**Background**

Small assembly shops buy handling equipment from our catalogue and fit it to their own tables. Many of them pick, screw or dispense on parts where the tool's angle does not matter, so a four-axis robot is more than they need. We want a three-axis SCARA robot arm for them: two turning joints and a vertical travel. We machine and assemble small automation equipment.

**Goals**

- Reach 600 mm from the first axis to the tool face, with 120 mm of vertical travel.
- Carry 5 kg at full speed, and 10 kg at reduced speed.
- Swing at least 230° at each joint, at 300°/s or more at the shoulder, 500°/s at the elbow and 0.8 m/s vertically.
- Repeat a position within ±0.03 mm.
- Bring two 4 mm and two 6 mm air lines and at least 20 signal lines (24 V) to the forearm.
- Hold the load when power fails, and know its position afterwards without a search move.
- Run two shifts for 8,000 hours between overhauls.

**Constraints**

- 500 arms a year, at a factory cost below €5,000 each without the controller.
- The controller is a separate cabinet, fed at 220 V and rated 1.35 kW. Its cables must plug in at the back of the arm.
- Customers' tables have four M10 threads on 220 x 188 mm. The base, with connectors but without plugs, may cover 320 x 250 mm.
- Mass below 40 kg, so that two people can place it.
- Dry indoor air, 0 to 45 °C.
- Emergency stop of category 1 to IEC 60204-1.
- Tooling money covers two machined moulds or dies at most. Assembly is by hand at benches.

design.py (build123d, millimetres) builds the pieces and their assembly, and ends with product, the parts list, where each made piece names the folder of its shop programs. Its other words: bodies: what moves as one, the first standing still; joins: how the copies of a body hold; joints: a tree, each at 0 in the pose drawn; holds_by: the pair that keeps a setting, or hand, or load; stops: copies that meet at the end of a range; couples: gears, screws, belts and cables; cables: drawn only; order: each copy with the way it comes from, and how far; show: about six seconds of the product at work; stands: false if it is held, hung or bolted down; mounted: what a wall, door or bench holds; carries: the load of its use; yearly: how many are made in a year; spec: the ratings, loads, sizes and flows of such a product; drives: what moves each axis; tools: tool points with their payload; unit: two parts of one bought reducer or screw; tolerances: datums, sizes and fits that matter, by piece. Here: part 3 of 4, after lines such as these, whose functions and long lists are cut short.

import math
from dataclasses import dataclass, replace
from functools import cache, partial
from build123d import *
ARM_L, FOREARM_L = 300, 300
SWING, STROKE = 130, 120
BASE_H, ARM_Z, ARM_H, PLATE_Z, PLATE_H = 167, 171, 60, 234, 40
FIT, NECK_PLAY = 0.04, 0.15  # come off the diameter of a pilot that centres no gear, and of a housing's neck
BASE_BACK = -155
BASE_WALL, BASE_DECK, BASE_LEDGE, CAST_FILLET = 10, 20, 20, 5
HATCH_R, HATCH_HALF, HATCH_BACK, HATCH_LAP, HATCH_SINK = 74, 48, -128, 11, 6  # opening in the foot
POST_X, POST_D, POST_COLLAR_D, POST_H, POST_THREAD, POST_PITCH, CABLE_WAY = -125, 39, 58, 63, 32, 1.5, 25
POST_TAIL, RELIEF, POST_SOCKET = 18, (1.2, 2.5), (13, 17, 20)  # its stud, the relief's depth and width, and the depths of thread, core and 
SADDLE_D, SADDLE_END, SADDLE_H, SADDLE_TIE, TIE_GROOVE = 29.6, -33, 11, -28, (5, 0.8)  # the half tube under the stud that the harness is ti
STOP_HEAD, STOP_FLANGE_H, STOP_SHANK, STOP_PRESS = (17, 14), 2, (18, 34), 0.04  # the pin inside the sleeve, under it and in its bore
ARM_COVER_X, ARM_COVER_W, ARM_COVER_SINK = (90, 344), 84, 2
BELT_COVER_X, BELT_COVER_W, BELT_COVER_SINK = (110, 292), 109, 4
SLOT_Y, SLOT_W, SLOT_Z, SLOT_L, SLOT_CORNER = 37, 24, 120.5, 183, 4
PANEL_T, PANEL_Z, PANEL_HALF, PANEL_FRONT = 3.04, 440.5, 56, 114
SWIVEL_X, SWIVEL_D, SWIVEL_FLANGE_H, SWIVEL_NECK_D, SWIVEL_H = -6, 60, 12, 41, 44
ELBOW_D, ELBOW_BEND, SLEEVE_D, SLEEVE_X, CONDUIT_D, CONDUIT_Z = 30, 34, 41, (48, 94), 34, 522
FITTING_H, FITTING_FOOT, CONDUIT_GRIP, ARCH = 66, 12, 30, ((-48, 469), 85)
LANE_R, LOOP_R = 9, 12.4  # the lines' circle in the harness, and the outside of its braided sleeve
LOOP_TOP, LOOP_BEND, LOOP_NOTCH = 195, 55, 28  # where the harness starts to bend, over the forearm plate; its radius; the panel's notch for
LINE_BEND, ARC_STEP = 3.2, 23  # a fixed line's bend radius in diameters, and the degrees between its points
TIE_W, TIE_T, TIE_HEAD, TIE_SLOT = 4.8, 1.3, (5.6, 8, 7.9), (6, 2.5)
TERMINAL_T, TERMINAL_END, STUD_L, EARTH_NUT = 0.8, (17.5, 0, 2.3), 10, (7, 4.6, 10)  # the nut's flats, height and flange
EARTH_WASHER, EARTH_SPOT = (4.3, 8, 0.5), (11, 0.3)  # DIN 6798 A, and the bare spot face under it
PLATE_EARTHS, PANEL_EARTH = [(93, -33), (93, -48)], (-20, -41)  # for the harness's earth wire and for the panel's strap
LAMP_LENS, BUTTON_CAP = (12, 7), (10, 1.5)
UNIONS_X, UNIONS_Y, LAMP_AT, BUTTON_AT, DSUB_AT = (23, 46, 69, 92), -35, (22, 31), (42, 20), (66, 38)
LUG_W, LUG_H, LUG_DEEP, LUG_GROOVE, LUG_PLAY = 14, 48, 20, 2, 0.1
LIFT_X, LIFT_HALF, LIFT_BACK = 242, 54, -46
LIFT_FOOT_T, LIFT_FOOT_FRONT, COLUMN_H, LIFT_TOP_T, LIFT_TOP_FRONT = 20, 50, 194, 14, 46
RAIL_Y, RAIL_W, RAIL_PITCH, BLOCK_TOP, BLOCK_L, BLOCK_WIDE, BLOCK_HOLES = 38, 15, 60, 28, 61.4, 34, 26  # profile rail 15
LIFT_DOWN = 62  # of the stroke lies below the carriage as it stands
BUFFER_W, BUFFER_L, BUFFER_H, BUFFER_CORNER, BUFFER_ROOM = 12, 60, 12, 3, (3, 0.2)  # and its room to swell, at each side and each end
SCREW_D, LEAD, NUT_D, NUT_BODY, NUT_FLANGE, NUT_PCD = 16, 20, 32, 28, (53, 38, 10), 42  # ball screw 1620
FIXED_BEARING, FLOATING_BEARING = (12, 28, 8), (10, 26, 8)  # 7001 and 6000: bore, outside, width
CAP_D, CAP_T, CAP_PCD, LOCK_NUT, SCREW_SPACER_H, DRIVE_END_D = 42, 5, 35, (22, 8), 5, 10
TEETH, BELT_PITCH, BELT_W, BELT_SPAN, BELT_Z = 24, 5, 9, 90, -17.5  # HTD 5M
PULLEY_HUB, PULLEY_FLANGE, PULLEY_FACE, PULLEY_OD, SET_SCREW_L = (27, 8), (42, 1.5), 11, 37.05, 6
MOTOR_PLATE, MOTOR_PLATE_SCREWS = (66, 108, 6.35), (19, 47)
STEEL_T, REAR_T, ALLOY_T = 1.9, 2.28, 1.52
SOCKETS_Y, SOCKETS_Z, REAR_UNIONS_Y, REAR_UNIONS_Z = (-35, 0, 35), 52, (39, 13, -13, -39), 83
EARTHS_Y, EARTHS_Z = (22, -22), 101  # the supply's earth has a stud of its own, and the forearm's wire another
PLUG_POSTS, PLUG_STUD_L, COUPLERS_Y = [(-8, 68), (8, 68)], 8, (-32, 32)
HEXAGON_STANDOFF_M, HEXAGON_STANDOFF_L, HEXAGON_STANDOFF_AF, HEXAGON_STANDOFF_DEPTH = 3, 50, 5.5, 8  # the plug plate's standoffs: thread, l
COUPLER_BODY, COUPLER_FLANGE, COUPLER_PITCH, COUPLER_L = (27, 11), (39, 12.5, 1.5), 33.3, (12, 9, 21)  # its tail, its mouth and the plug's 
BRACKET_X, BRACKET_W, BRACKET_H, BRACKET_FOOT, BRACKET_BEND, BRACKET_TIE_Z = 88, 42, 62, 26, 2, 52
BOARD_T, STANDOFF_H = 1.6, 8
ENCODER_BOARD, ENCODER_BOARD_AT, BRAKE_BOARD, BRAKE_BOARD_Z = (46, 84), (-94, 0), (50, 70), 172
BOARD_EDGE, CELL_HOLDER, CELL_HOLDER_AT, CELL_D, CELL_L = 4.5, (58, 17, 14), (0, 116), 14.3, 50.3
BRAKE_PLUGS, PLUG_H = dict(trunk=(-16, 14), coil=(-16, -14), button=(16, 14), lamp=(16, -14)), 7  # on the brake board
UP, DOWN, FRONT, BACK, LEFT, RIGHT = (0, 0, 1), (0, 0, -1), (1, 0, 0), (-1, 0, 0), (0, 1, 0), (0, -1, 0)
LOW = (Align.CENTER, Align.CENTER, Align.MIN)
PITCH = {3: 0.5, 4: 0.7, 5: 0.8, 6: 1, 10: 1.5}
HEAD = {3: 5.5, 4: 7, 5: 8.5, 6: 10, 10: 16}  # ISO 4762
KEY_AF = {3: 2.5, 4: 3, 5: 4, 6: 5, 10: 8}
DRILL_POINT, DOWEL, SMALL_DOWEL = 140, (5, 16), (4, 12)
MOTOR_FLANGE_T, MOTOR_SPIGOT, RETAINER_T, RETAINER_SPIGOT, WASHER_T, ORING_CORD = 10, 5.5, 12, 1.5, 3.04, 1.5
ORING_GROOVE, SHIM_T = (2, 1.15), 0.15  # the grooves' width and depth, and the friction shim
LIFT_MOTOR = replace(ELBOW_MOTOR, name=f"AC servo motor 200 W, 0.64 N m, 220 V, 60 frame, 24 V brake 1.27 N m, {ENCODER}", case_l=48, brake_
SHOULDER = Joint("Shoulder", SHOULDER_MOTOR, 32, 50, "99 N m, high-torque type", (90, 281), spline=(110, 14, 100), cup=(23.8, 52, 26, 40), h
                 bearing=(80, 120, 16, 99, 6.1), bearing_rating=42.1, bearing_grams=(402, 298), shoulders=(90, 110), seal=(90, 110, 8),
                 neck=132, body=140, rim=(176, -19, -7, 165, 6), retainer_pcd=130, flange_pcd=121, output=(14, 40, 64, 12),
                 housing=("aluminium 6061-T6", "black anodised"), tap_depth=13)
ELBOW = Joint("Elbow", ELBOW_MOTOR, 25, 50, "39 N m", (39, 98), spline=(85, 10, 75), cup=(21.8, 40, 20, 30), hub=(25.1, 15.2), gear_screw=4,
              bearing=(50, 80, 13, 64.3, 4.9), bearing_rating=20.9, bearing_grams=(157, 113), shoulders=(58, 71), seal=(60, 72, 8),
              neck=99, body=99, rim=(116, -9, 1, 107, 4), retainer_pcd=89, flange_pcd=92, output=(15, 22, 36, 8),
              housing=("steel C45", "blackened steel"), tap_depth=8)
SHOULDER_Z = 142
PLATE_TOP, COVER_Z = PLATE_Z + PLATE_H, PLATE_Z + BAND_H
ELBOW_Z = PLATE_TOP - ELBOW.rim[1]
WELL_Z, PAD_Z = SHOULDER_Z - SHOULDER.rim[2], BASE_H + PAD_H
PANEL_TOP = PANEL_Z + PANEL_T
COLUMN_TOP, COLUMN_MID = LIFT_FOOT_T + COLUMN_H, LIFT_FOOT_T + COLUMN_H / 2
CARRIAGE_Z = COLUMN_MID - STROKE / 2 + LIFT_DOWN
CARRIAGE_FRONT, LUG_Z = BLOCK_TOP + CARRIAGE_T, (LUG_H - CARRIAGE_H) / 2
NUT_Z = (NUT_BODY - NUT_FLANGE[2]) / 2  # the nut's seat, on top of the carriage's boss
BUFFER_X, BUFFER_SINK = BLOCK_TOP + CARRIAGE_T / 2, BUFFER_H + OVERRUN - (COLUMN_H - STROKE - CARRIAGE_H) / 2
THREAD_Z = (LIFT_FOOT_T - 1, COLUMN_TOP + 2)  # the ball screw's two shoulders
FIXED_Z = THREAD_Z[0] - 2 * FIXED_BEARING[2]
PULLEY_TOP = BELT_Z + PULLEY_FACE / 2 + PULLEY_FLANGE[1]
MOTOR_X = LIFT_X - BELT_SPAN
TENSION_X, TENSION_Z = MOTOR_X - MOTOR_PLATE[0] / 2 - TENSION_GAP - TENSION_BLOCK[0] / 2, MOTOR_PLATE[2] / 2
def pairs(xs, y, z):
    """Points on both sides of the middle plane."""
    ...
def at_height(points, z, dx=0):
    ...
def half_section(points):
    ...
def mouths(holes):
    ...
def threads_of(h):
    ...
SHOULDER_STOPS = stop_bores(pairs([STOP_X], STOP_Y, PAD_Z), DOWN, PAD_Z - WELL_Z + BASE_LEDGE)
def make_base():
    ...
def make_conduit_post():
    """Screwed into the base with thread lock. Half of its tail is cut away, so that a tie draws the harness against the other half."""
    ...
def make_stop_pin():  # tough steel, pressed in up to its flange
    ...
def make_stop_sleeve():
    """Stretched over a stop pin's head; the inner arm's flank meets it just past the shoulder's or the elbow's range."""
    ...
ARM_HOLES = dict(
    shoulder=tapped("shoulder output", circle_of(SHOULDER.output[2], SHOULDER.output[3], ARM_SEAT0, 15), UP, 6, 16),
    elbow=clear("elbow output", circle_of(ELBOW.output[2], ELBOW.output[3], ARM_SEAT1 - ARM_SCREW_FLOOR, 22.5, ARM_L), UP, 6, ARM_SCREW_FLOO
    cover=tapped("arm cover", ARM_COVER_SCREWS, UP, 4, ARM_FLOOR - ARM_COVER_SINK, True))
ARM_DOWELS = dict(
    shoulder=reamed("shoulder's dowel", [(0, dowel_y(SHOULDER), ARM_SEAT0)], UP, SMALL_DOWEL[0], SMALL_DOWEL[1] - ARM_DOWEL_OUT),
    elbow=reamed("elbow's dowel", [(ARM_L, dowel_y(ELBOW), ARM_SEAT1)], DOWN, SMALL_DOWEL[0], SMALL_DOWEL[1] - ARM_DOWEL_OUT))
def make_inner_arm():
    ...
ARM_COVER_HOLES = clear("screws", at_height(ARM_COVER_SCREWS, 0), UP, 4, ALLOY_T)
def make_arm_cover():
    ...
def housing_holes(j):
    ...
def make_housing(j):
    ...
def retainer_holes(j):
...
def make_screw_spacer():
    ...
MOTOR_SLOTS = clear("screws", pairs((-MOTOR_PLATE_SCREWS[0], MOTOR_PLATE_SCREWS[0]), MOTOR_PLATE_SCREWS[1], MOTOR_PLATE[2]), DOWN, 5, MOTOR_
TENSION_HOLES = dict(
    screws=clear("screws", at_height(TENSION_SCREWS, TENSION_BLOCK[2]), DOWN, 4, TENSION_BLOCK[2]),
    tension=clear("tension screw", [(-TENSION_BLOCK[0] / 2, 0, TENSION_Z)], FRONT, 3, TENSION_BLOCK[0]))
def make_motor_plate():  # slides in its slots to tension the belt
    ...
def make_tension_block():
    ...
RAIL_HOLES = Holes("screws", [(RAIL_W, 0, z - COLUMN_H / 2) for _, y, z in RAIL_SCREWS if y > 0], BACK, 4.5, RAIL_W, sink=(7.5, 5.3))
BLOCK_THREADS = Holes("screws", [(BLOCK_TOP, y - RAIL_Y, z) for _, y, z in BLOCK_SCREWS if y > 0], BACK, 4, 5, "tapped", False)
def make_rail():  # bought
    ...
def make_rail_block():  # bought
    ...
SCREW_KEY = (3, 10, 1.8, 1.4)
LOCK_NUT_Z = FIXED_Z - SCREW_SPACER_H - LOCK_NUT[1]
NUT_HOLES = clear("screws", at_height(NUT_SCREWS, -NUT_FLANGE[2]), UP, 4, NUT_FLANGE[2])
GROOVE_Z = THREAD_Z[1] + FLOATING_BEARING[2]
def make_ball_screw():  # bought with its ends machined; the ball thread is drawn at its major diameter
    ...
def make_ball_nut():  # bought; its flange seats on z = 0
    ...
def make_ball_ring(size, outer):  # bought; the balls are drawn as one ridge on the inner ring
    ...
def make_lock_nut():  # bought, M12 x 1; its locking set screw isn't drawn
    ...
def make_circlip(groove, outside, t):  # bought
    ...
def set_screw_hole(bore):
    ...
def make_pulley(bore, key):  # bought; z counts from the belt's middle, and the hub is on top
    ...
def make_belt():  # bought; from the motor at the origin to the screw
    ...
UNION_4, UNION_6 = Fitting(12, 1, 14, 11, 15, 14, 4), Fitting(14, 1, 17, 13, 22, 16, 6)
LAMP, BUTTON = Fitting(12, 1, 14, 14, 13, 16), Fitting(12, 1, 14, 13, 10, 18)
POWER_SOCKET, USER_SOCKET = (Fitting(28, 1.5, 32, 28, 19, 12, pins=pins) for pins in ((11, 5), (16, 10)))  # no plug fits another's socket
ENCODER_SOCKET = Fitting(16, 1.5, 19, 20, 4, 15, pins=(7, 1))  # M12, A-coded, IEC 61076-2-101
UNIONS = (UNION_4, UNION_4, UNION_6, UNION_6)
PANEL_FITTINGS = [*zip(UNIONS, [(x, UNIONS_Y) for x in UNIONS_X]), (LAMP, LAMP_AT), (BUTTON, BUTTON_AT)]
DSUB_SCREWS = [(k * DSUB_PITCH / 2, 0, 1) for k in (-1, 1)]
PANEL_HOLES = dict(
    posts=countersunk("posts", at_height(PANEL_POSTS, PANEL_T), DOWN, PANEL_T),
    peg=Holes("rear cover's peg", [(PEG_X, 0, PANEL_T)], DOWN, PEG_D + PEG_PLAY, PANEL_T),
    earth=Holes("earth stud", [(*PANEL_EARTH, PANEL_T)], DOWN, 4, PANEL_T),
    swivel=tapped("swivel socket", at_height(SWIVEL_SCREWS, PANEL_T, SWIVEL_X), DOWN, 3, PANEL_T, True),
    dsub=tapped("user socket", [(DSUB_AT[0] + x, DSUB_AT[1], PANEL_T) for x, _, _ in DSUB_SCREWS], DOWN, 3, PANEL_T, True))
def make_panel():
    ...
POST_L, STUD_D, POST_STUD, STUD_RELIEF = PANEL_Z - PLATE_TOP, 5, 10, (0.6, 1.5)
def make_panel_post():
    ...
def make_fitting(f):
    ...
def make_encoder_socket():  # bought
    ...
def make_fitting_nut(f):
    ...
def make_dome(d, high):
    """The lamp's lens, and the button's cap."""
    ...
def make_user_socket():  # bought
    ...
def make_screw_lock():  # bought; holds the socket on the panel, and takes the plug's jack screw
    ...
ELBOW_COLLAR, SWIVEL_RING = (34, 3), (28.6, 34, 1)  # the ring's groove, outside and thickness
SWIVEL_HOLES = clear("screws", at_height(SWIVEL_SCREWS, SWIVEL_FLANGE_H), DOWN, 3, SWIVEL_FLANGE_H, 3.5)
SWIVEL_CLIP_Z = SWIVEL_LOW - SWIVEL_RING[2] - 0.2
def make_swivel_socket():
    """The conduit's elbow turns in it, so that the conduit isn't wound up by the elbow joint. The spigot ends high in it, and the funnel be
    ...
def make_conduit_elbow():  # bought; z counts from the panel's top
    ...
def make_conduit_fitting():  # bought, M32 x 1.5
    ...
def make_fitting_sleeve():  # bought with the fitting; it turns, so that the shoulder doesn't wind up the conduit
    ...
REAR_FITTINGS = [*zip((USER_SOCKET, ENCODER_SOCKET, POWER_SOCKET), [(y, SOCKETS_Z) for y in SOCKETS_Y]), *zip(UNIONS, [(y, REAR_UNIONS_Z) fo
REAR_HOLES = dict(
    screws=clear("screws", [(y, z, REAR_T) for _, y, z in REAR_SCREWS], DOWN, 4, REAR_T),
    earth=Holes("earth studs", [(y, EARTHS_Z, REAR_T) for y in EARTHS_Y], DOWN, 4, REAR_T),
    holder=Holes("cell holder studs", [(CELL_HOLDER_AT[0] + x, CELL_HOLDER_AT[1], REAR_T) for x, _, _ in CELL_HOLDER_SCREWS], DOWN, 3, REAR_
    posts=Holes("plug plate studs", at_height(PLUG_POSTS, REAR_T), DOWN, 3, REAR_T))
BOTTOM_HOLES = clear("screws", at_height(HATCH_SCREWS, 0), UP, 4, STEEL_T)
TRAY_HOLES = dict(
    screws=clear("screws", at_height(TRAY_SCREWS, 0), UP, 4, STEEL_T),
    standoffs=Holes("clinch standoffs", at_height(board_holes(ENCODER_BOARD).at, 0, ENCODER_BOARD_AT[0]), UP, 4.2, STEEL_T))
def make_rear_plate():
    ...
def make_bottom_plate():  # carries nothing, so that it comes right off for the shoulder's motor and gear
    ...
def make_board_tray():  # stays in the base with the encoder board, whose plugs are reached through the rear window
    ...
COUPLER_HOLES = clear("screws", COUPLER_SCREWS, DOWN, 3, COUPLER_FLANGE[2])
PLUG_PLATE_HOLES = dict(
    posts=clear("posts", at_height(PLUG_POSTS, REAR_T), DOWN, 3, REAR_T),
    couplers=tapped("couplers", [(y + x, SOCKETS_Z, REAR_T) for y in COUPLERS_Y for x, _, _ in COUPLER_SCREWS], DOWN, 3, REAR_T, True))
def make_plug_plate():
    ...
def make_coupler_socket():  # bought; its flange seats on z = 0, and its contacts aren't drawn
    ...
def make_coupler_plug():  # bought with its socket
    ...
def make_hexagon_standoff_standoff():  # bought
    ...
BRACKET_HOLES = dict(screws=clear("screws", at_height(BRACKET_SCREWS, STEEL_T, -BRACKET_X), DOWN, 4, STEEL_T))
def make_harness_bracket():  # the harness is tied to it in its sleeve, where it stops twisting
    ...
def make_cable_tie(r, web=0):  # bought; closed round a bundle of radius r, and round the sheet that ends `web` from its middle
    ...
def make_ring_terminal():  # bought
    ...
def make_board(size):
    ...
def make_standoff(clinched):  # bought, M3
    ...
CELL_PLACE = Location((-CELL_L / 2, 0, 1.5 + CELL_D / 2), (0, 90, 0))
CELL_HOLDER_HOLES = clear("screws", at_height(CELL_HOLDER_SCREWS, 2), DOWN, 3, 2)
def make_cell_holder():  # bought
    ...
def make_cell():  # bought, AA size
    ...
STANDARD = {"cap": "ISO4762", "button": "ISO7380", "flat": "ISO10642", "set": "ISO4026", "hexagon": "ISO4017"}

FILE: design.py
# Cap screws are class 12.9. Every screw of the two joints and of the lift is set with medium thread lock.
SCREWS = {  # thread, length, and the head where it isn't a cap
    "Rear plate screw": (4, 10), "Bottom plate screw": (4, 8, "button"), "Board tray screw": (4, 8, "button"),
    "Encoder board screw": (3, 6), "Shoulder housing screw": (6, 25), "Shoulder retainer screw": (4, 16), "Shoulder output screw": (6, 45),
    "Shoulder flexspline screw": (5, 20), "Shoulder spline screw": (5, 25), "Shoulder flange screw": (5, 20), "Shoulder motor screw": (6, 16),
    "Arm cover screw": (4, 8, "button"), "Elbow housing screw": (4, 20), "Elbow retainer screw": (4, 12),
    "Elbow output screw": (6, 40), "Elbow flexspline screw": (4, 16), "Elbow spline screw": (4, 16), "Elbow flange screw": (4, 16),
    "Elbow motor screw": (5, 12), "Belt cover screw": (4, 8, "button"), "Cover screw": (3, 8, "flat"), "Panel screw": (3, 10, "flat"),
    "Swivel screw": (3, 12), "Lift bolt": (6, 30), "Lift foot screw": (5, 25), "Lift top screw": (5, 20),
    "Rail screw": (4, 20), "Carriage screw": (4, 16), "Lug screw": (5, 20), "Ball nut screw": (4, 16), "Bearing cap screw": (3, 12),
    "Motor plate screw": (5, 16), "Tension block screw": (4, 16), "Tension screw": (3, 25, "hexagon"), "Lift motor screw": (5, 12),
    "Brake board screw": (3, 6), "Shoulder end screw, thread lock": (6, 16), "Elbow end screw, thread lock": (5, 16),
    "Pulley set screw": (4, SET_SCREW_L, "set"), "Bracket screw, thread lock": (4, 10), "Keeper screw": (3, 16), "Earth screw": (4, 8),
    "Plug plate screw": (3, 8), "Coupler screw": (3, 6)}


@cache
def make_screw(d, length, head="cap"):
    """A standard screw; its shank points down from z = 0."""
    r, tip = d / 2, min(0.12 * d, 0.6)
    crown = {"cap": [(r, 0), (HEAD[d] / 2, 0), (HEAD[d] / 2, d, 0.07 * d)],
             "button": [(r, 0), (0.95 * d, 0), (0.95 * d, 0.08 * d), (0.86 * d, 0.24 * d), (0.65 * d, 0.44 * d), (0.42 * d, 0.55 * d)],
             "flat": [(r, -0.62 * d), (1.12 * d, 0)], "set": [(r, 0)], "hexagon": [(r, 0)]}[head]
    top = crown[-1][1]
    with BuildPart() as screw:
        revolve(half_section([(0, -length), (r, -length, tip), *crown, (0, top)]), Axis.Z)
        with BuildSketch(Plane.XY.offset(top)):
            RegularPolygon({"cap": KEY_AF[d], "set": d / 2, "hexagon": HEAD[d]}.get(head, (d + 1) / 2) / 2, 6, major_radius=False)
        if head == "hexagon":
            extrude(amount=2 * d / 3)
        else:
            extrude(amount=-(0.55 if head == "cap" else 0.37) * d, mode=Mode.SUBTRACT)
    return screw.part


def make_clinch_stud(d, length):  # its head is pressed flush into the sheet's face at z = 0
    with BuildPart() as stud:
        revolve(half_section([(0, 0), (d / 2, 0), (d / 2, length, 0.12 * d), (0, length)]), Axis.Z)
    return stud.part


def make_earth_nut():  # M4; the teeth under its flange aren't drawn
    flats, high, flange = EARTH_NUT
    with BuildPart() as nut:
        with BuildSketch():
            RegularPolygon(flats / 2, 6, major_radius=False)
        extrude(amount=high)
        revolve(half_section([(0, 0), (flange / 2, 0), (flange / 2, 0.8), (flats / 2, 1.5), (0, 1.5)]), Axis.Z)
        Hole(2)
    return nut.part


def make_washer(bore, outside, t):  # a serrated one is drawn pressed flat
    with BuildPart() as washer:
        Cylinder(outside / 2, t, align=LOW)
        Hole(bore / 2)
    return washer.part


def make_cell_holder_nut():  # ISO 10511, M3
    with BuildPart() as nut:
        with BuildSketch():
            RegularPolygon(2.75, 6, major_radius=False)
        extrude(amount=2.4)
        revolve(half_section([(0, 0), (2.6, 0), (2.6, 4, 0.4), (0, 4)]), Axis.Z)
        Hole(1.5)
    return nut.part


def make_dowel(d, length):  # ISO 2338
    with BuildPart() as dowel:
        revolve(half_section([(0, 0), (d / 2, 0, d / 10), (d / 2, length, d / 10), (0, length)]), Axis.Z)
    return dowel.part


# ======== Where things stand
SHOULDER_AT = Location((0, 0, SHOULDER_Z), (0, 180, 0))
ELBOW_AT = Location((ARM_L, 0, ELBOW_Z))
ELBOW_MOTOR_AT = ELBOW_AT * Location((0, 0, ELBOW.face), (0, 0, 90))  # its plugs point to the left, out of the harness's way
ARM_AT, PLATE_AT, COVER_AT, PANEL_AT = Location((0, 0, ARM_Z)), Location((ARM_L, 0, PLATE_Z)), Location((ARM_L, 0, COVER_Z)), Location((ARM_L, 0, PANEL_Z))
LIFT_AT = Location((ARM_L + LIFT_X, 0, PLATE_TOP))
CARRIAGE_AT = LIFT_AT * Location((0, 0, CARRIAGE_Z))
NUT_AT = CARRIAGE_AT * Location((0, 0, NUT_Z), (180, 0, 0))
LUGS_AT = [CARRIAGE_AT * Location(Plane((CARRIAGE_FRONT - LUG_GROOVE, y, LUG_Z), LEFT, FRONT)) for y in (-SLOT_Y, SLOT_Y)]
RAILS_AT = [LIFT_AT * Location((0, y, COLUMN_MID)) for y in (-RAIL_Y, RAIL_Y)]
MOTOR_PLATE_AT, TENSION_AT = Location((ARM_L + MOTOR_X, 0, PLATE_TOP)), Location((ARM_L + TENSION_X, 0, PLATE_TOP))
LIFT_MOTOR_AT = MOTOR_PLATE_AT * Location((0, 0, MOTOR_PLATE[2]), (0, 0, 180))
MOTOR_PULLEY_AT, SCREW_PULLEY_AT = MOTOR_PLATE_AT * Location((0, 0, BELT_Z), (0, 0, 180)), LIFT_AT * Location((0, 0, BELT_Z), (180, 0, 0))
SWIVEL_AT = Location((ARM_L + SWIVEL_X, 0, PANEL_TOP))
DSUB_PLACE = PANEL_AT * Location((*DSUB_AT, PANEL_T))
POST_AT = Location((POST_X, 0, PAD_Z))
STOPS_AT = [*mouths(SHOULDER_STOPS), PLATE_AT * mouths(PLATE_HOLES["stop"])[0]]
REAR_AT = Location(Plane((BASE_BACK, 0, 0), RIGHT, BACK))
INSIDE_AT = Location(Plane((BASE_BACK, 0, 0), LEFT, FRONT))  # the rear plate's inner face
PLUG_PLATE_AT = INSIDE_AT * Location((0, 0, HEXAGON_STANDOFF_L))
POWER_COUPLER_AT, USER_COUPLER_AT = (PLUG_PLATE_AT * Location((y, SOCKETS_Z, REAR_T)) for y in COUPLERS_Y)
BOTTOM_AT = Location((0, 0, HATCH_SINK - STEEL_T))
ARM_COVER_AT, BELT_COVER_AT = ARM_AT * Location((0, 0, ARM_COVER_SINK - ALLOY_T)), PLATE_AT * Location((0, 0, BELT_COVER_SINK - ALLOY_T))
BRACKET_AT = Location((ARM_L + BRACKET_X, 0, PLATE_TOP))
ENCODER_BOARD_PLACE = BOTTOM_AT * Location((*ENCODER_BOARD_AT, STANDOFF_H))
BRAKE_BOARD_PLACE = LIFT_AT * Location(Plane((LIFT_BACK - STANDOFF_H, 0, BRAKE_BOARD_Z), UP, BACK))
END_SCREW_AT = Location((0, 0, -WASHER_T), (180, 0, 0))
LIFT_BUFFERS = [(BUFFER_X, 0, LIFT_FOOT_T - BUFFER_SINK), (BUFFER_X, 0, COLUMN_TOP + BUFFER_SINK - BUFFER_H)]
CELL_HOLDER_PLACE = REAR_AT * Location(CELL_HOLDER_AT + (0,), (180, 0, 0))
EARTHS_AT = [*[REAR_AT * Location((y, EARTHS_Z, 0), (180, 0, 0)) for y in EARTHS_Y], PANEL_AT * Location((*PANEL_EARTH, 0), (180, 0, 0))]
PLATE_EARTHS_AT = [PLATE_AT * Location((*at, PLATE_H - EARTH_SPOT[1] + EARTH_WASHER[2]), (0, 0, 180)) for at in PLATE_EARTHS]
LOOP_TIE_AT = BRACKET_AT * Location((-STEEL_T - LOOP_R, 0, BRACKET_TIE_Z))


def screw(name):
    return make_screw(*SCREWS[name])


def screws(place, holes, name):
    """A screw in each of the holes of the piece that stands at place."""
    return [place * mouth * Location((0, 0, -holes.sink[1] if holes.sink else 0)) * screw(name) for mouth in mouths(holes)]


def studs(place, holes, length=STUD_L):
    return [place * mouth * Location((0, 0, 0), (180, 0, 0)) * make_clinch_stud(holes.d, length) for mouth in mouths(holes)]


def copies(piece, places):
    return [place * piece for place in places]


def raised(place, z):
    return place * Location((0, 0, z))


def spots(place, points):
    return [place * Location(p) for p in points]


def motor_at(j):
    return raised(SHOULDER_AT if j is SHOULDER else ELBOW_AT, j.face)


def key_at(place, m):
    return place * Location((m.shaft / 2 - m.key[2], 0, KEY_AT - m.shaft_l))


def set_screw_at(place, bore):
    return place * mouths(set_screw_hole(bore))[0] * Location((0, 0, SET_SCREW_L - set_screw_hole(bore).depth))


def on_panel(fitting, z):
    return [PANEL_AT * Location((*at, z)) for f, at in PANEL_FITTINGS if f is fitting]


def on_rear(fitting, z):
    return [REAR_AT * Location((*at, z)) for f, at in REAR_FITTINGS if f is fitting]


def dowels(points, z):
    return copies(make_dowel(*DOWEL), spots(LIFT_AT, at_height(points, z - DOWEL[1] / 2)))


def small_dowels(place, holes):
    return [raised(place * mouth, -holes.depth) * make_dowel(*SMALL_DOWEL) for mouth in mouths(holes)]


if __name__ == "__main__":
    S, E = SHOULDER, ELBOW
    fixed_bearings = [raised(LIFT_AT, FIXED_Z + k * FIXED_BEARING[2]) for k in (0, 1)]
    assembly = Compound(children=[
        Location() * make_base(),  # Base-1
        POST_AT * make_conduit_post(),  # Conduit post-1
        raised(POST_AT, POST_H) * make_conduit_fitting(),  # Conduit fitting-1
        raised(POST_AT, POST_H) * make_fitting_sleeve(),  # Fitting sleeve-1
        POST_AT * Location((0, 0, SADDLE_TIE), (0, 0, 90)) * make_cable_tie(SADDLE_D / 2 - TIE_GROOVE[1]),  # Post cable tie-1
        *copies(make_stop_pin(), STOPS_AT),  # Stop pin
        *copies(make_stop_sleeve(), [raised(place, STOP_FLANGE_H) for place in STOPS_AT]),  # Stop sleeve
        REAR_AT * make_rear_plate(),  # Rear plate-1
        *screws(REAR_AT, REAR_HOLES["screws"], "Rear plate screw"),  # Rear plate screw
        *copies(make_fitting(POWER_SOCKET), on_rear(POWER_SOCKET, REAR_T)),  # Power socket
        *copies(make_fitting(USER_SOCKET), on_rear(USER_SOCKET, REAR_T)),  # Rear user socket
        *copies(make_fitting_nut(POWER_SOCKET), on_rear(POWER_SOCKET, 0) + on_rear(USER_SOCKET, 0)),  # Rear socket nut
        *copies(make_encoder_socket(), on_rear(ENCODER_SOCKET, REAR_T)),  # Encoder socket
        *copies(make_fitting_nut(ENCODER_SOCKET), on_rear(ENCODER_SOCKET, 0)),  # Encoder socket nut
        *copies(make_fitting(UNION_4), on_rear(UNION_4, REAR_T) + on_panel(UNION_4, PANEL_T)),  # Small air union
        *copies(make_fitting_nut(UNION_4), on_rear(UNION_4, 0) + on_panel(UNION_4, 0)),  # Small union nut
        *copies(make_fitting(UNION_6), on_rear(UNION_6, REAR_T) + on_panel(UNION_6, PANEL_T)),  # Large air union
        *copies(make_fitting_nut(UNION_6), on_rear(UNION_6, 0) + on_panel(UNION_6, 0)),  # Large union nut
        *studs(REAR_AT, REAR_HOLES["earth"]) + studs(PANEL_AT, PANEL_HOLES["earth"]),  # Earth stud
        *copies(make_ring_terminal(), EARTHS_AT + PLATE_EARTHS_AT),  # Earth terminal
        *copies(make_earth_nut(), [raised(place, TERMINAL_T) for place in EARTHS_AT]),  # Earth nut
        *studs(REAR_AT, REAR_HOLES["holder"]),  # Cell holder stud
        CELL_HOLDER_PLACE * make_cell_holder(),  # Cell holder-1
        *copies(make_cell_holder_nut(), spots(CELL_HOLDER_PLACE, CELL_HOLDER_HOLES.at)),  # Cell holder nut
        CELL_HOLDER_PLACE * CELL_PLACE * make_cell(),  # Backup cell-1
        *studs(REAR_AT, REAR_HOLES["posts"], PLUG_STUD_L),  # Plug plate stud
        *copies(make_hexagon_standoff_standoff(), spots(INSIDE_AT, at_height(PLUG_POSTS, 0))),  # Plug plate standoff
        PLUG_PLATE_AT * make_plug_plate(),  # Plug plate-1
        *screws(PLUG_PLATE_AT, PLUG_PLATE_HOLES["posts"], "Plug plate screw"),  # Plug plate screw
        POWER_COUPLER_AT * make_coupler_socket(),  # Power coupler socket-1
        POWER_COUPLER_AT * make_coupler_plug(),  # Power coupler plug-1
        USER_COUPLER_AT * make_coupler_socket(),  # User coupler socket-1
        USER_COUPLER_AT * make_coupler_plug(),  # User coupler plug-1
        *screws(POWER_COUPLER_AT, COUPLER_HOLES, "Coupler screw") + screws(USER_COUPLER_AT, COUPLER_HOLES, "Coupler screw"),  # Coupler screw
        BOTTOM_AT * make_bottom_plate(),  # Bottom plate-1
        *screws(BOTTOM_AT, BOTTOM_HOLES, "Bottom plate screw"),  # Bottom plate screw
        BOTTOM_AT * make_board_tray(),  # Board tray-1
        *screws(BOTTOM_AT, TRAY_HOLES["screws"], "Board tray screw"),  # Board tray screw
        *copies(make_standoff(True), spots(BOTTOM_AT, TRAY_HOLES["standoffs"].at)),  # Clinch standoff
        ENCODER_BOARD_PLACE * make_board(ENCODER_BOARD),  # Encoder board-1
        *screws(ENCODER_BOARD_PLACE, board_holes(ENCODER_BOARD), "Encoder board screw"),  # Encoder board screw

        SHOULDER_AT * make_housing(S),  # Shoulder housing-1

        *screws(SHOULDER_AT, housing_holes(S)["mount"], "Shoulder housing screw"),  # Shoulder housing screw
        raised(SHOULDER_AT, S.bearing_low) * make_roller_outer_ring(S),  # Shoulder bearing outer ring-1
        raised(SHOULDER_AT, S.bearing_low) * make_roller_inner_ring(S),  # Shoulder bearing inner ring-1
        SHOULDER_AT * make_retainer(S),  # Shoulder retainer-1
        *screws(SHOULDER_AT, retainer_holes(S)["screws"], "Shoulder retainer screw"),  # Shoulder retainer screw
        raised(SHOULDER_AT, S.retainer_low) * make_lip_seal(S),  # Shoulder shaft seal-1
        SHOULDER_AT * make_hub(S),  # Shoulder hub-1
        SHOULDER_AT * make_output_flange(S),  # Shoulder output flange-1
        *screws(SHOULDER_AT, hub_holes(S)["arm"], "Shoulder output screw"),  # Shoulder output screw
        raised(SHOULDER_AT, S.hub_face) * make_friction_shim(S),  # Shoulder friction shim-1
        SHOULDER_AT * make_flexspline(S),  # Shoulder flexspline-1
        raised(SHOULDER_AT, S.boss + S.boss_t) * make_cup_washer(S),  # Shoulder cup washer-1
        *screws(raised(SHOULDER_AT, S.boss + S.boss_t), cup_washer_holes(S), "Shoulder flexspline screw"),  # Shoulder flexspline screw
        SHOULDER_AT * make_circular_spline(S),  # Shoulder circular spline-1
        *screws(SHOULDER_AT, spline_holes(S), "Shoulder spline screw"),  # Shoulder spline screw
        SHOULDER_AT * make_motor_flange(S),  # Shoulder motor flange-1
        raised(SHOULDER_AT, sum(oring_groove(S)[1:]) / 2) * make_oring(oring_bores(S)[0]),  # Shoulder O-ring-1
        raised(motor_at(S), -ORING_GROOVE[1] / 2) * make_oring(oring_bores(S)[1]),  # Shoulder face O-ring-1
        *screws(SHOULDER_AT, motor_flange_holes(S)["screws"], "Shoulder flange screw"),  # Shoulder flange screw
        motor_at(S) * make_motor_case(S.motor),  # Shoulder motor stator-1
        motor_at(S) * make_motor_encoder(S.motor),  # Shoulder motor encoder-1
        motor_at(S) * make_motor_rotor(S.motor),  # Shoulder motor rotor-1
        *screws(motor_at(S), motor_holes(S.motor), "Shoulder motor screw"),  # Shoulder motor screw
        SHOULDER_AT * make_shaft_spacer(S),  # Shoulder shaft spacer-1
        key_at(motor_at(S), S.motor) * make_key(S.motor.key),  # Shoulder key-1
        SHOULDER_AT * make_wave_generator(S),  # Shoulder wave generator-1
        SHOULDER_AT * make_oldham_slider(S),  # Shoulder Oldham slider-1
        SHOULDER_AT * make_oldham_hub(S),  # Shoulder Oldham hub-1
        raised(SHOULDER_AT, -WASHER_T) * make_end_washer(S),  # Shoulder end washer-1
        SHOULDER_AT * END_SCREW_AT * screw("Shoulder end screw, thread lock"),  # Shoulder end screw, thread lock-1

        ARM_AT * make_inner_arm(),  # Inner arm-1
        ARM_COVER_AT * make_arm_cover(),  # Arm cover-1
        *screws(ARM_COVER_AT, ARM_COVER_HOLES, "Arm cover screw"),  # Arm cover screw
        *small_dowels(ARM_AT, ARM_DOWELS["shoulder"]) + small_dowels(ARM_AT, ARM_DOWELS["elbow"]),  # Arm dowel
        *screws(SHOULDER_AT, output_flange_holes(S)["keepers"], "Keeper screw") + screws(ELBOW_AT, output_flange_holes(E)["keepers"], "Keeper screw"),  # Keeper screw

        ELBOW_AT * make_housing(E),  # Elbow housing-1
        *screws(ELBOW_AT, housing_holes(E)["mount"], "Elbow housing screw"),  # Elbow housing screw
        raised(ELBOW_AT, E.bearing_low) * make_roller_outer_ring(E),  # Elbow bearing outer ring-1
        raised(ELBOW_AT, E.bearing_low) * make_roller_inner_ring(E),  # Elbow bearing inner ring-1
        ELBOW_AT * make_retainer(E),  # Elbow retainer-1
        *screws(ELBOW_AT, retainer_holes(E)["screws"], "Elbow retainer screw"),  # Elbow retainer screw
        raised(ELBOW_AT, E.retainer_low) * make_lip_seal(E),  # Elbow shaft seal-1
        ELBOW_AT * make_hub(E),  # Elbow hub-1
        ELBOW_AT * make_output_flange(E),  # Elbow output flange-1
        *screws(ARM_AT, ARM_HOLES["elbow"], "Elbow output screw"),  # Elbow output screw
        raised(ELBOW_AT, E.hub_face) * make_friction_shim(E),  # Elbow friction shim-1
        ELBOW_AT * make_flexspline(E),  # Elbow flexspline-1
        raised(ELBOW_AT, E.boss + E.boss_t) * make_cup_washer(E),  # Elbow cup washer-1
        *screws(raised(ELBOW_AT, E.boss + E.boss_t), cup_washer_holes(E), "Elbow flexspline screw"),  # Elbow flexspline screw
        ELBOW_AT * make_circular_spline(E),  # Elbow circular spline-1
        *screws(ELBOW_AT, spline_holes(E), "Elbow spline screw"),  # Elbow spline screw
        ELBOW_AT * make_motor_flange(E),  # Elbow motor flange-1
        raised(ELBOW_AT, sum(oring_groove(E)[1:]) / 2) * make_oring(oring_bores(E)[0]),  # Elbow O-ring-1
        raised(motor_at(E), -ORING_GROOVE[1] / 2) * make_oring(oring_bores(E)[1]),  # Elbow face O-ring-1
        *screws(ELBOW_AT, motor_flange_holes(E)["screws"], "Elbow flange screw"),  # Elbow flange screw
        ELBOW_MOTOR_AT * make_motor_case(E.motor),  # Elbow motor stator-1
        ELBOW_MOTOR_AT * make_motor_encoder(E.motor),  # Elbow motor encoder-1
        motor_at(E) * make_motor_rotor(E.motor),  # Elbow motor rotor-1
        *screws(motor_at(E), motor_holes(E.motor), "Elbow motor screw"),  # Elbow motor screw
        ELBOW_AT * make_shaft_spacer(E),  # Elbow shaft spacer-1
        key_at(motor_at(E), E.motor) * make_key(E.motor.key),  # Elbow key-1
        ELBOW_AT * make_wave_generator(E),  # Elbow wave generator-1
        ELBOW_AT * make_oldham_slider(E),  # Elbow Oldham slider-1
        ELBOW_AT * make_oldham_hub(E),  # Elbow Oldham hub-1
        raised(ELBOW_AT, -WASHER_T) * make_end_washer(E),  # Elbow end washer-1
        ELBOW_AT * END_SCREW_AT * screw("Elbow end screw, thread lock"),  # Elbow end screw, thread lock-1

        PLATE_AT * make_forearm_plate(),  # Forearm plate-1
        *copies(make_washer(*EARTH_WASHER), [raised(place, -EARTH_WASHER[2]) for place in PLATE_EARTHS_AT]),  # Earth washer
        *copies(screw("Earth screw"), [raised(place, TERMINAL_T) for place in PLATE_EARTHS_AT]),  # Earth screw
        BELT_COVER_AT * make_belt_cover(),  # Belt cover-1
        *screws(BELT_COVER_AT, BELT_COVER_HOLES, "Belt cover screw"),  # Belt cover screw
        COVER_AT * make_cover(),  # Cover-1
        COVER_AT * make_rear_cover(),  # Rear cover-1
        *[one for holes in (*COVER_HOLES.values(), REAR_COVER_HOLE) for one in screws(COVER_AT, holes, "Cover screw")],  # Cover screw
        BRACKET_AT * make_harness_bracket(),  # Harness bracket-1
        *screws(BRACKET_AT, BRACKET_HOLES["screws"], "Bracket screw, thread lock"),  # Bracket screw, thread lock
        LOOP_TIE_AT * make_cable_tie(LOOP_R, LOOP_R + STEEL_T),  # Bracket cable tie-1
        *copies(make_panel_post(), spots(PLATE_AT, PLATE_HOLES["posts"].at)),  # Panel post
        PANEL_AT * make_panel(),  # Panel-1
        *screws(PANEL_AT, PANEL_HOLES["posts"], "Panel screw"),  # Panel screw
        *copies(make_fitting(LAMP), on_panel(LAMP, PANEL_T)),  # Lamp
        *copies(make_dome(*LAMP_LENS), on_panel(LAMP, PANEL_T + LAMP.high)),  # Lamp lens
        *copies(make_fitting(BUTTON), on_panel(BUTTON, PANEL_T)),  # Brake release button
        *copies(make_dome(*BUTTON_CAP), on_panel(BUTTON, PANEL_T + BUTTON.high)),  # Button cap
        *copies(make_fitting_nut(LAMP), on_panel(LAMP, 0) + on_panel(BUTTON, 0)),  # Panel nut
        DSUB_PLACE * make_user_socket(),  # User socket-1
        *copies(make_screw_lock(), spots(DSUB_PLACE, DSUB_SCREWS)),  # D-sub screw lock
        SWIVEL_AT * make_swivel_socket(),  # Swivel socket-1
        *screws(SWIVEL_AT, SWIVEL_HOLES, "Swivel screw"),  # Swivel screw
        SWIVEL_AT * make_conduit_elbow(),  # Conduit elbow-1
        raised(SWIVEL_AT, SWIVEL_CLIP_Z) * make_circlip(*SWIVEL_RING),  # Swivel circlip-1

        LIFT_AT * make_lift_foot(),  # Lift foot-1
        *screws(PLATE_AT, PLATE_HOLES["lift"], "Lift bolt"),  # Lift bolt
        raised(LIFT_AT, LIFT_FOOT_T) * make_lift_column(),  # Lift column-1
        *screws(LIFT_AT, FOOT_HOLES["column"], "Lift foot screw"),  # Lift foot screw
        raised(LIFT_AT, COLUMN_TOP) * make_lift_top(),  # Lift top-1
        *screws(raised(LIFT_AT, COLUMN_TOP), TOP_HOLES["column"], "Lift top screw"),  # Lift top screw
        *dowels(LIFT_DOWELS, 0) + dowels(COLUMN_DOWELS, LIFT_FOOT_T),  # Dowel
        *copies(make_buffer(), spots(LIFT_AT, LIFT_BUFFERS)),  # Buffer
        *copies(make_rail(), RAILS_AT),  # Rail
        *[one for place in RAILS_AT for one in screws(place, RAIL_HOLES, "Rail screw")],  # Rail screw
        *copies(make_rail_block(), spots(CARRIAGE_AT, pairs([0], RAIL_Y, 0))),  # Rail block
        CARRIAGE_AT * make_carriage(),  # Carriage-1
        *screws(CARRIAGE_AT, CARRIAGE_HOLES["blocks"], "Carriage screw"),  # Carriage screw
        *small_dowels(CARRIAGE_AT, CARRIAGE_HOLES["dowels"]),  # Lug dowel
        *copies(make_tool_lug(), LUGS_AT),  # Tool lug
        *[one for place in LUGS_AT for one in screws(place, LUG_HOLES["screws"], "Lug screw")],  # Lug screw
        LIFT_AT * make_ball_screw(),  # Ball screw-1
        NUT_AT * make_ball_nut(),  # Ball nut-1
        *screws(NUT_AT, NUT_HOLES, "Ball nut screw"),  # Ball nut screw
        *copies(make_ball_ring(FIXED_BEARING, True), fixed_bearings),  # Fixed bearing outer ring
        *copies(make_ball_ring(FIXED_BEARING, False), fixed_bearings),  # Fixed bearing inner ring
        raised(LIFT_AT, LIFT_FOOT_T) * make_bearing_cap(),  # Bearing cap-1
        *screws(raised(LIFT_AT, LIFT_FOOT_T), CAP_HOLES, "Bearing cap screw"),  # Bearing cap screw
        raised(LIFT_AT, FIXED_Z - SCREW_SPACER_H) * make_screw_spacer(),  # Lift spacer-1
        raised(LIFT_AT, LOCK_NUT_Z) * make_lock_nut(),  # Lock nut-1
        raised(LIFT_AT, THREAD_Z[1]) * make_ball_ring(FLOATING_BEARING, True),  # Floating bearing outer ring-1
        raised(LIFT_AT, THREAD_Z[1]) * make_ball_ring(FLOATING_BEARING, False),  # Floating bearing inner ring-1
        raised(LIFT_AT, GROOVE_Z) * make_circlip(9.6, 13.2, 1),  # Lift circlip-1
        LIFT_AT * Location((DRIVE_END_D / 2 - SCREW_KEY[2], 0, BELT_Z)) * make_key(SCREW_KEY),  # Driven pulley key-1
        SCREW_PULLEY_AT * make_pulley(DRIVE_END_D, SCREW_KEY),  # Driven pulley-1
        MOTOR_PLATE_AT * make_motor_plate(),  # Lift motor plate-1
        *screws(MOTOR_PLATE_AT, MOTOR_SLOTS, "Motor plate screw"),  # Motor plate screw
        TENSION_AT * make_tension_block(),  # Tension block-1
        *screws(TENSION_AT, TENSION_HOLES["screws"], "Tension block screw"),  # Tension block screw
        *screws(TENSION_AT, TENSION_HOLES["tension"], "Tension screw"),  # Tension screw
        LIFT_MOTOR_AT * make_motor_case(LIFT_MOTOR),  # Lift motor stator-1
        LIFT_MOTOR_AT * make_motor_brake(LIFT_MOTOR),  # Lift motor brake-1
        LIFT_MOTOR_AT * make_motor_encoder(LIFT_MOTOR),  # Lift motor encoder-1
        LIFT_MOTOR_AT * make_motor_rotor(LIFT_MOTOR),  # Lift motor rotor-1
        *screws(LIFT_MOTOR_AT, motor_holes(LIFT_MOTOR), "Lift motor screw"),  # Lift motor screw
        key_at(LIFT_MOTOR_AT, LIFT_MOTOR) * make_key(LIFT_MOTOR.key),  # Motor pulley key-1
        MOTOR_PULLEY_AT * make_pulley(LIFT_MOTOR.shaft, LIFT_MOTOR.key),  # Motor pulley-1
        *copies(screw("Pulley set screw"), [set_screw_at(MOTOR_PULLEY_AT, LIFT_MOTOR.shaft), set_screw_at(SCREW_PULLEY_AT, DRIVE_END_D)]),  # Pulley set screw
        raised(MOTOR_PLATE_AT, BELT_Z) * make_belt(),  # Lift belt-1
        *copies(make_standoff(False), [raised(LIFT_AT, LIFT_FOOT_T) * mouth for mouth in mouths(COLUMN_HOLES["board"])]),  # Hexagon standoff
        BRAKE_BOARD_PLACE * make_board(BRAKE_BOARD),  # Brake board-1
        *screws(BRAKE_BOARD_PLACE, board_holes(BRAKE_BOARD), "Brake board screw"),  # Brake board screw
    ])


# ======== The product
def each(name, count, first=1):
    return [f"{name}-{k}" for k in range(first, first + count)]


def ones(prefix, *names):
    return [f"{prefix} {name}-1" for name in names]


def made(name, material, finish, **more):
    return {name: {"folder": name.lower().replace(" ", "_"), "material": material, "finish": finish, **more}}


def bought(name, material, finish, grams, *threads, **more):
    return {"bought": name, "material": material, "finish": finish, "grams": grams, **({"threads": list(threads)} if threads else {}), **more}


def thread(male, d, pitch, z0, z1):
    return {"male": male, "d": d, "pitch": pitch, "from": [0, 0, z0], "to": [0, 0, z1]}


def screw_piece(d, length, head="cap"):
    return {"bought": f"{STANDARD[head]} M{d}x{length}"}


def key_piece(key):
    return bought(f"round-ended key {key[0]} x {key[0]} x {key[1]}, DIN 6885 A", "steel C45", "bright steel", round(key[0] ** 2 * key[1] * 0.0072, 1))


def fitting_piece(name, f, material, finish, grams):
    return bought(name, material, finish, grams, thread(True, f.thread, f.pitch, 0, -f.tail))


def nut_piece(f, grams):
    return bought(f"panel lock nut M{f.thread} x {f.pitch}", "brass", "nickel", grams, thread(False, f.thread, f.pitch, 0, -f.nut_h))


def motor_pieces(name, m):
    case, rotor, encoder, brake = m.grams
    return {f"{name} motor stator": bought(m.name, "aluminium", "black paint", case),
            f"{name} motor rotor": bought(m.name, "steel", "bright steel", rotor, *threads_of(shaft_end_hole(m))),
            f"{name} motor encoder": bought(m.name, "PBT", "black plastic", encoder),
            **({f"{name} motor brake": bought(m.name, "steel", "black paint", brake)} if brake else {})}


def joint_pieces(j):
    n, m = j.name, j.motor
    gear = f"strain wave reducer, cup component set {j.size}, {j.ratio} to 1, {j.gear}, greased, Oldham hub, bore {m.shaft} with keyway"
    bearing = "crossed roller bearing {} x {} x {}, split outer ring, {} kN".format(*j.bearing[:3], j.bearing_rating)
    return {**made(f"{n} housing", *j.housing), **made(f"{n} retainer", "steel C45", "blackened steel"),
            **made(f"{n} hub", "steel C45", "bright steel"), **made(f"{n} output flange", "alloy steel 42CrMo4", "ground steel"),
            **made(f"{n} cup washer", "steel C45", "bright steel"), **made(f"{n} motor flange", "aluminium 6061-T6", "aluminium"),
            **made(f"{n} shaft spacer", "steel C45", "bright steel"), **made(f"{n} end washer", "steel C45", "bright steel"),
            f"{n} circular spline": bought(gear, "cast iron", "grey steel", j.gear_grams[0]),
            f"{n} flexspline": bought(gear, "alloy steel", "bright steel", j.gear_grams[1]),
            f"{n} wave generator": bought(gear, "bearing steel", "bright steel", j.gear_grams[2]),
            f"{n} Oldham slider": bought(gear, "steel", "grey steel", j.gear_grams[3]), f"{n} Oldham hub": bought(gear, "steel", "bright steel", j.gear_grams[4]),
            f"{n} bearing outer ring": bought(bearing, "bearing steel", "ground steel", j.bearing_grams[0]),
            f"{n} bearing inner ring": bought(bearing, "bearing steel", "ground steel", j.bearing_grams[1]),
            f"{n} shaft seal": bought("rotary shaft seal {} x {} x {}, type A, nbr".format(*j.seal), "rubber", "black rubber", round(0.5 * j.seal[0])),
            f"{n} friction shim": bought(f"diamond-coated friction shim {j.cup[2] + 1} x {j.cup[1]} x {SHIM_T}, 8 holes", "steel", "grey steel", round(0.05 * j.size, 1)),
            **{f"{n} {name}": {"bought": f"ORING {bore:g}x{ORING_CORD}"} for name, bore in zip(("O-ring", "face O-ring"), oring_bores(j))},
            **motor_pieces(n, m), f"{n} key": key_piece(m.key)}


def joint_case(n):
    return [*ones(n, "housing", "bearing outer ring", "retainer", "shaft seal", "circular spline", "motor flange", "O-ring", "face O-ring", "motor stator", "motor encoder"),
            *each(f"{n} housing screw", 8), *each(f"{n} retainer screw", 8), *each(f"{n} spline screw", 12), *each(f"{n} flange screw", 4), *each(f"{n} motor screw", 4)]


def joint_output(j):
    return [*ones(j.name, "hub", "bearing inner ring", "output flange", "friction shim", "flexspline", "cup washer"), *each(f"{j.name} output screw", j.output[3]), *each(f"{j.name} flexspline screw", 8)]


def joint_rotor(n):
    return ones(n, "motor rotor", "shaft spacer", "key", "wave generator", "Oldham slider", "Oldham hub", "end washer", "end screw, thread lock")


def put(names, way=None, travel=0, **more):
    return {"put": [names] if isinstance(names, str) else names, **({"from": list(way), "travel": travel} if way else {}), **more}


def group(name, *steps):
    return {"group": name, "steps": list(steps)}


def cartridge_group(n, out, keeper):
    """Bearing, housing and seal round the hub; `out` is the way from the motor to the arm."""
    back = tuple(-c for c in out)
    return group(f"{n} cartridge", put(f"{n} hub-1"), put(ones(n, "bearing inner ring", "bearing outer ring"), out, 50), put(f"{n} housing-1", back, 60),
                 put(f"{n} retainer-1", out, 40), put(each(f"{n} retainer screw", 8), out, 25), put(f"{n} shaft seal-1", out, 30), put(f"{n} output flange-1", out, 40),
                 put(each("Keeper screw", 2, keeper), out, 25))


def motor_group(n, out, key_way):
    back = tuple(-c for c in out)
    return group(f"{n} motor", put(ones(n, "motor stator", "motor rotor", "motor encoder")), put(f"{n} face O-ring-1", out, 45), put(f"{n} motor flange-1", out, 60),
                 put(each(f"{n} motor screw", 4), back, 120), put(f"{n} O-ring-1", out, 50), put(f"{n} shaft spacer-1", out, 50), put(f"{n} key-1", key_way, 12),
                 put(ones(n, "wave generator", "Oldham slider", "Oldham hub"), out, 40), put(f"{n} end washer-1", out, 15), put(f"{n} end screw, thread lock-1", out, 30))


def gear_steps(n, back, travel):
    return [put(f"{n} friction shim-1", back, travel), put(f"{n} flexspline-1", back, travel), put(f"{n} cup washer-1", back, travel), put(each(f"{n} flexspline screw", 8), back, travel),
            put(f"{n} circular spline-1", back, travel), put(each(f"{n} spline screw", 12), back, travel), put(f"@{n} motor", back, travel), put(each(f"{n} flange screw", 4), back, travel)]


def fit(d, z, size, position=0.03):
    """A datum's own seat has no position."""
    return {"at": [0, 0, z], "d": d, "size": size, **({"position": position} if position else {}), "ra": 0.8}


def pinned(*groups, position=0.05):
    return [{"at": list(Vector(p) + Vector(h.way) * 3), "d": h.d, "size": "H7", "position": position} for h in groups for p in h.at]


def seat_face(r, z, place):
    return {"at": [r, 0, z], "place": place, "ra": 0.8}


def joint_tolerances(j):
    """The pilots of circular spline and flexspline lie within 0.02 of one axis, and the motor's within 0.08, under half of the Oldham coupling's float."""
    seat, register = j.bearing_top - j.bearing[2] / 2, (fit(j.neck - NECK_PLAY, j.top / 2, "h8") if j is SHOULDER else fit(j.body - FIT, j.boss, "h7"))
    spigot, middle = j.bearing_low - RETAINER_SPIGOT / 2, (j.out + j.bearing_low) / 2
    return {f"{j.name} housing": {"general": "ISO 2768-mK", "datums": [[j.bearing[1] / 2 - 2, 0, j.bearing_top], [j.bearing[1] / 2, 0, seat]],
                                  "features": [fit(j.bearing[1], seat, "JS6", None), fit(j.spline[0], j.spline[1] / 2, "H6"), register,
                                               seat_face(j.spline[0] / 2 - 1, 0, 0.015), seat_face(j.spline[0] / 2 + 2, j.top, 0.015)]},
            f"{j.name} hub": {"general": "ISO 2768-mK", "datums": [[j.bearing[0] / 2 + 2, 0, j.bearing_top], [j.bearing[0] / 2, 0, seat]],
                              "features": [fit(j.bearing[0], seat, "js5", None), fit(j.cup[2], j.boss + 2, "h5", 0.01), fit(j.output[1] - FIT, middle, "h6", 0.02),
                                           seat_face(j.cup[1] / 2 - 1, j.hub_face, 0.008)]},
            f"{j.name} motor flange": {"general": "ISO 2768-mK", "datums": [[j.spline[0] / 2 + 1.5, 0, j.top], [j.spline[0] / 2, 0, j.top - 0.75]],
                                       "features": [*[fit(j.spline[0], j.top - deep, "h6", None) for deep in (0.75, MOTOR_SPIGOT - 1.2)], fit(j.motor.pilot, j.face - 2, "H6", 0.025),
                                                    seat_face(j.motor.frame / 2, j.face, 0.015)]},
            f"{j.name} retainer": {"general": "ISO 2768-mK", "datums": [[j.bearing[1] / 2 - 2, 0, j.bearing_low], [(j.bearing[1] - FIT) / 2, 0, spigot]],
                                   "features": [fit(j.bearing[1] - FIT, spigot, "h7", None), fit(j.seal[1], j.retainer_low + j.seal[2] / 2, "H8", 0.05)]},
            f"{j.name} output flange": {"general": "ISO 2768-mK", "datums": [[j.seal[0] / 2 - 2, 0, j.bearing_low], [j.output[1] / 2, 0, middle]],
                                        "features": [fit(j.output[1], middle, "H7", None), {**fit(j.seal[0], middle, "h8", 0.02), "ra": 0.4}, seat_face(j.seal[0] / 2 - 2, j.out, 0.01)]}}


def xyz(place, point=(0, 0, 0)):
    return [round(c, 2) for c in (place * Location(point)).position]


def via(body, *points):
    """Points of a cable, each with the way in which it runs there."""
    return [[body, [round(c, 2) for c in at], [round(c, 3) for c in way]] for at, way in points]


def arc(start, way, towards, r, turn):
    """Points along a bend of `turn` degrees, from `way` round towards another direction."""
    start, way, steps = Vector(start), Vector(way), math.ceil(turn / ARC_STEP)
    inward = (Vector(towards) - way * way.dot(Vector(towards))).normalized()
    angles = [math.radians(turn * k / steps) for k in range(steps + 1)]
    return [(start + (way * math.sin(a) + inward * (1 - math.cos(a))) * r, way * math.cos(a) + inward * math.sin(a)) for a in angles]


def fixed_run(body, origin, out, corners, into, d, before, after):
    """Goes straight `out` of the point before, round the corners, and straight `into` the point after."""
    start, end, r, points = Vector(before[1]), Vector(after[1]), LINE_BEND * d, []
    way = [start, start + Vector(before[2]) * out, *[Vector(origin) + Vector(p) for p in corners], end - Vector(after[2]) * into, end]
    for last, corner, following in zip(way, way[1:], way[2:]):
        come, go = (corner - last).normalized(), (following - corner).normalized()
        turn = come.get_angle(go)
        points += arc(corner - come * r * math.tan(math.radians(turn / 2)), come, go, r, turn)
    return via(body, *points)


def in_base(*run):
    return partial(fixed_run, "base", (0, 0, 0), *run)


def on_forearm(*run):
    """Its corners count from the elbow's axis and the plate's top."""
    return partial(fixed_run, "forearm", (ARM_L, 0, PLATE_TOP), *run)


def cable(d, finish, *ways):
    through = []
    for k, way in enumerate(ways):
        through += way(d, through[-1], ways[k + 1][0]) if callable(way) else way
    return {"d": d, "finish": finish, "through": through}


def lane(k):
    """The user cable runs in the conduit's middle, and the ten other lines lie round it."""
    return (0, 0) if k is None else (LANE_R * math.cos(math.radians(36 * k)), LANE_R * math.sin(math.radians(36 * k)))


def arch(u=0, v=0):
    """The conduit's free length, from the post's fitting to the elbow's sleeve."""
    slant = math.sqrt(0.5)  # the two middle points move with the inner arm, though nothing holds the conduit there
    return (via("post swivel", ((POST_X + u, v, POST_AT.position.Z + POST_H + FITTING_H), UP))
            + via("inner arm", ((ARCH[0][0] + slant * u, v, ARCH[0][1] - slant * u), (slant, 0, slant)), ((ARCH[1], v, CONDUIT_Z - u), FRONT))
            + via("swivel", ((SWIVEL_AT.position.X - SLEEVE_X[1], v, CONDUIT_Z - u), FRONT)))


def loop(u=0, v=0):
    """From the swivel's spigot past the elbow's motor to just under the bracket's tie, in an S of two equal bends."""
    x, tie = SWIVEL_AT.position.X, LOOP_TIE_AT.position
    turn = math.degrees(math.acos(1 - (tie.X - x) / (2 * LOOP_BEND)))
    upper = arc((x - u, v, PLATE_TOP + LOOP_TOP), DOWN, FRONT, LOOP_BEND + u, turn)
    lower = arc(*upper[-1], DOWN, LOOP_BEND - u, turn)
    return via("forearm", *upper, *lower[1:], ((tie.X - u, v, tie.Z - TIE_W), DOWN))


def harness(k):
    """From the post's tie to the bracket's. Between them the lines lie loose, so that the swivels' twist spreads over the whole length."""
    u, v = lane(k)
    bend = arc((SWIVEL_AT.position.X - ELBOW_BEND, v, CONDUIT_Z - u), FRONT, DOWN, ELBOW_BEND - u, 90)
    return via("base", ((POST_X + u, v, PAD_Z + SADDLE_END), UP)) + arch(u, v) + via("swivel", *bend) + loop(u, v)


def from_coupler(place, dy=0):
    return via("base", (xyz(place, (dy, 0, COUPLER_L[2])), FRONT))


def to_coupler(place):
    return via("base", (xyz(place, (0, 0, -COUPLER_L[0])), FRONT))


def from_socket(f, dy=0, dz=0):
    x, y, z = xyz(on_rear(f, REAR_T - f.tail)[0])
    return via("base", ((x, y + dy, z + dz), FRONT))


def on_board(body, place, at, way):
    return via(body, (xyz(place, (*at, BOARD_T + PLUG_H)), way))


def into_plug(body, place, m, which, offset, way):
    return via(body, (xyz(place, Vector(plug_at(m, which)) + Vector(offset)), way))


def under_panel(fitting, at):
    return via("forearm", (xyz(PANEL_AT, (*at, PANEL_T - fitting.tail)), UP))


def at_terminal(body, place, way):
    return via(body, (xyz(place, TERMINAL_END), way))


def air_line(number, below, k, above):
    f = UNIONS[number]
    rear = via("base", (xyz(REAR_AT, (REAR_UNIONS_Y[number], REAR_UNIONS_Z, REAR_T - f.tail)), FRONT))
    return cable(f.bore, "blue plastic", rear, below, harness(k), above, under_panel(f, (UNIONS_X[number], UNIONS_Y)))


PLUG_TOP = (PLUG[0] - 4, 0, PLUG[2] / 2)
PLUG_UNDER, PLUG_RIGHT = (PLUG[0] - 4, 0, -PLUG[2] / 2), (PLUG[0] - 5, -PLUG[1] / 2, 0)
BALL_SCREW = f"ball screw and nut {SCREW_D} x {LEAD}, thread {THREAD_Z[1] - THREAD_Z[0]} long, 7.1 kN"
RAIL = f"profile rail and carriage {RAIL_W}, standard, {COLUMN_H - 1} long, 11.4 kN"

ANGULAR = "angular contact ball bearing 7001, {} x {} x {}, sealed, matched pair back to back".format(*FIXED_BEARING)
RADIAL = "deep groove ball bearing 6000-2RS, {} x {} x {}".format(*FLOATING_BEARING)
FITTING = f"straight swivel fitting for {CONDUIT_D} mm corrugated conduit, M32 x 1.5"
LIFT_AXIS, MOTOR_AXIS = xyz(LIFT_AT), xyz(MOTOR_PLATE_AT)
LIFT_RANGE, LIFT_FORCE = [-LIFT_DOWN, STROKE - LIFT_DOWN], (180, 540)  # rated, peak
COUPLERS = {"Power": "keyed and latched panel coupler, socket and plug, 12 crimp contacts, 500 V 7 A", "User": "keyed and latched panel coupler, socket and plug, 26 crimp contacts, 125 V 3 A"}
LAMP_NAME, BUTTON_NAME = "signal light for a 12 mm hole, red, 24 V 15 mA", "momentary push button 12 mm, stainless, 24 V 2 A"

product = {
    "name": "Three-axis SCARA robot arm, 600 mm, 5 kg",
    "yearly": 500,
    "pieces": {
        **made("Base", "aluminium A356", "white paint", threads=[{**thread(False, POST_THREAD, POST_PITCH, 0, 0), "from": [POST_X, 0, PAD_Z], "to": [POST_X, 0, BASE_H - BASE_DECK]}]),
        **made("Inner arm", "aluminium A356", "white paint"),
        **made("Forearm plate", "aluminium 6061-T6", "black anodised", threads=threads_of(PLATE_HOLES["posts"])),
        **made("Cover", "ABS", "white plastic"), **made("Rear cover", "ABS", "white plastic"),
        **made("Conduit post", "aluminium 6061-T6", "black anodised", threads=[thread(True, POST_THREAD, POST_PITCH, -sum(RELIEF), -POST_TAIL)]),
        **made("Swivel socket", "aluminium 6061-T6", "black anodised"),
        **made("Stop pin", "alloy steel 42CrMo4", "blackened steel"), **made("Stop sleeve", "rubber", "light grey rubber"), **made("Buffer", "rubber", "black rubber"),
        **made("Rear plate", "steel DC01", "white paint"), **made("Plug plate", "steel DC01", "zinc steel"), **made("Bottom plate", "steel DC01", "zinc steel"),
        **made("Board tray", "steel DC01", "zinc steel"), **made("Harness bracket", "steel DC01", "zinc steel"),
        **made("Arm cover", "aluminium 5052-H32", "white paint"), **made("Belt cover", "aluminium 5052-H32", "black anodised"),
        **made("Panel", "stainless steel 304", "stainless steel"),
        **made("Panel post", "free-cutting steel 11SMnPb30", "zinc steel", threads=[thread(True, STUD_D, PITCH[STUD_D], -sum(STUD_RELIEF), -POST_STUD)]),
        **made("Lift foot", "aluminium 6061-T6", "dark grey anodised"), **made("Lift column", "aluminium 6061-T6", "dark grey anodised"),
        **made("Lift top", "aluminium 6061-T6", "dark grey anodised"), **made("Carriage", "aluminium 6061-T6", "dark grey anodised"),
        **made("Tool lug", "steel C45", "nickel"), **made("Bearing cap", "steel C45", "bright steel"), **made("Lift spacer", "steel C45", "bright steel"),
        **made("Lift motor plate", "mild steel S235", "zinc steel"), **made("Tension block", "aluminium 6061-T6", "aluminium"),
        **made("Encoder board", "FR4", "green"), **made("Brake board", "FR4", "green"),
        **joint_pieces(SHOULDER), **joint_pieces(ELBOW), **motor_pieces("Lift", LIFT_MOTOR),
        "Ball screw": bought(BALL_SCREW, "bearing steel", "bright steel", 330, thread(True, SCREW_D, LEAD, *THREAD_Z), thread(True, FIXED_BEARING[0], 1, PULLEY_TOP, FIXED_Z - 2)),
        "Ball nut": bought(BALL_SCREW, "bearing steel", "grey steel", 228, thread(False, SCREW_D, LEAD, 2 - NUT_FLANGE[2], NUT_BODY - 2)),
        "Rail": bought(RAIL, "bearing steel", "ground steel", 280),
        "Rail block": bought(RAIL, "bearing steel", "ground steel", 180, *threads_of(BLOCK_THREADS)),
        "Fixed bearing outer ring": bought(ANGULAR, "bearing steel", "ground steel", 12), "Fixed bearing inner ring": bought(ANGULAR, "bearing steel", "ground steel", 9),
        "Floating bearing outer ring": bought(RADIAL, "bearing steel", "ground steel", 11), "Floating bearing inner ring": bought(RADIAL, "bearing steel", "ground steel", 8),
        "Lock nut": bought("precision lock nut M12 x 1 with locking set screw", "steel C45", "blackened steel", 14, thread(False, FIXED_BEARING[0], 1, 0, LOCK_NUT[1])),
        "Lift circlip": bought("shaft circlip DIN 471 10 x 1, groove 9.6 x 1.1", "spring steel", "blackened steel", 0.35, flexible=True),
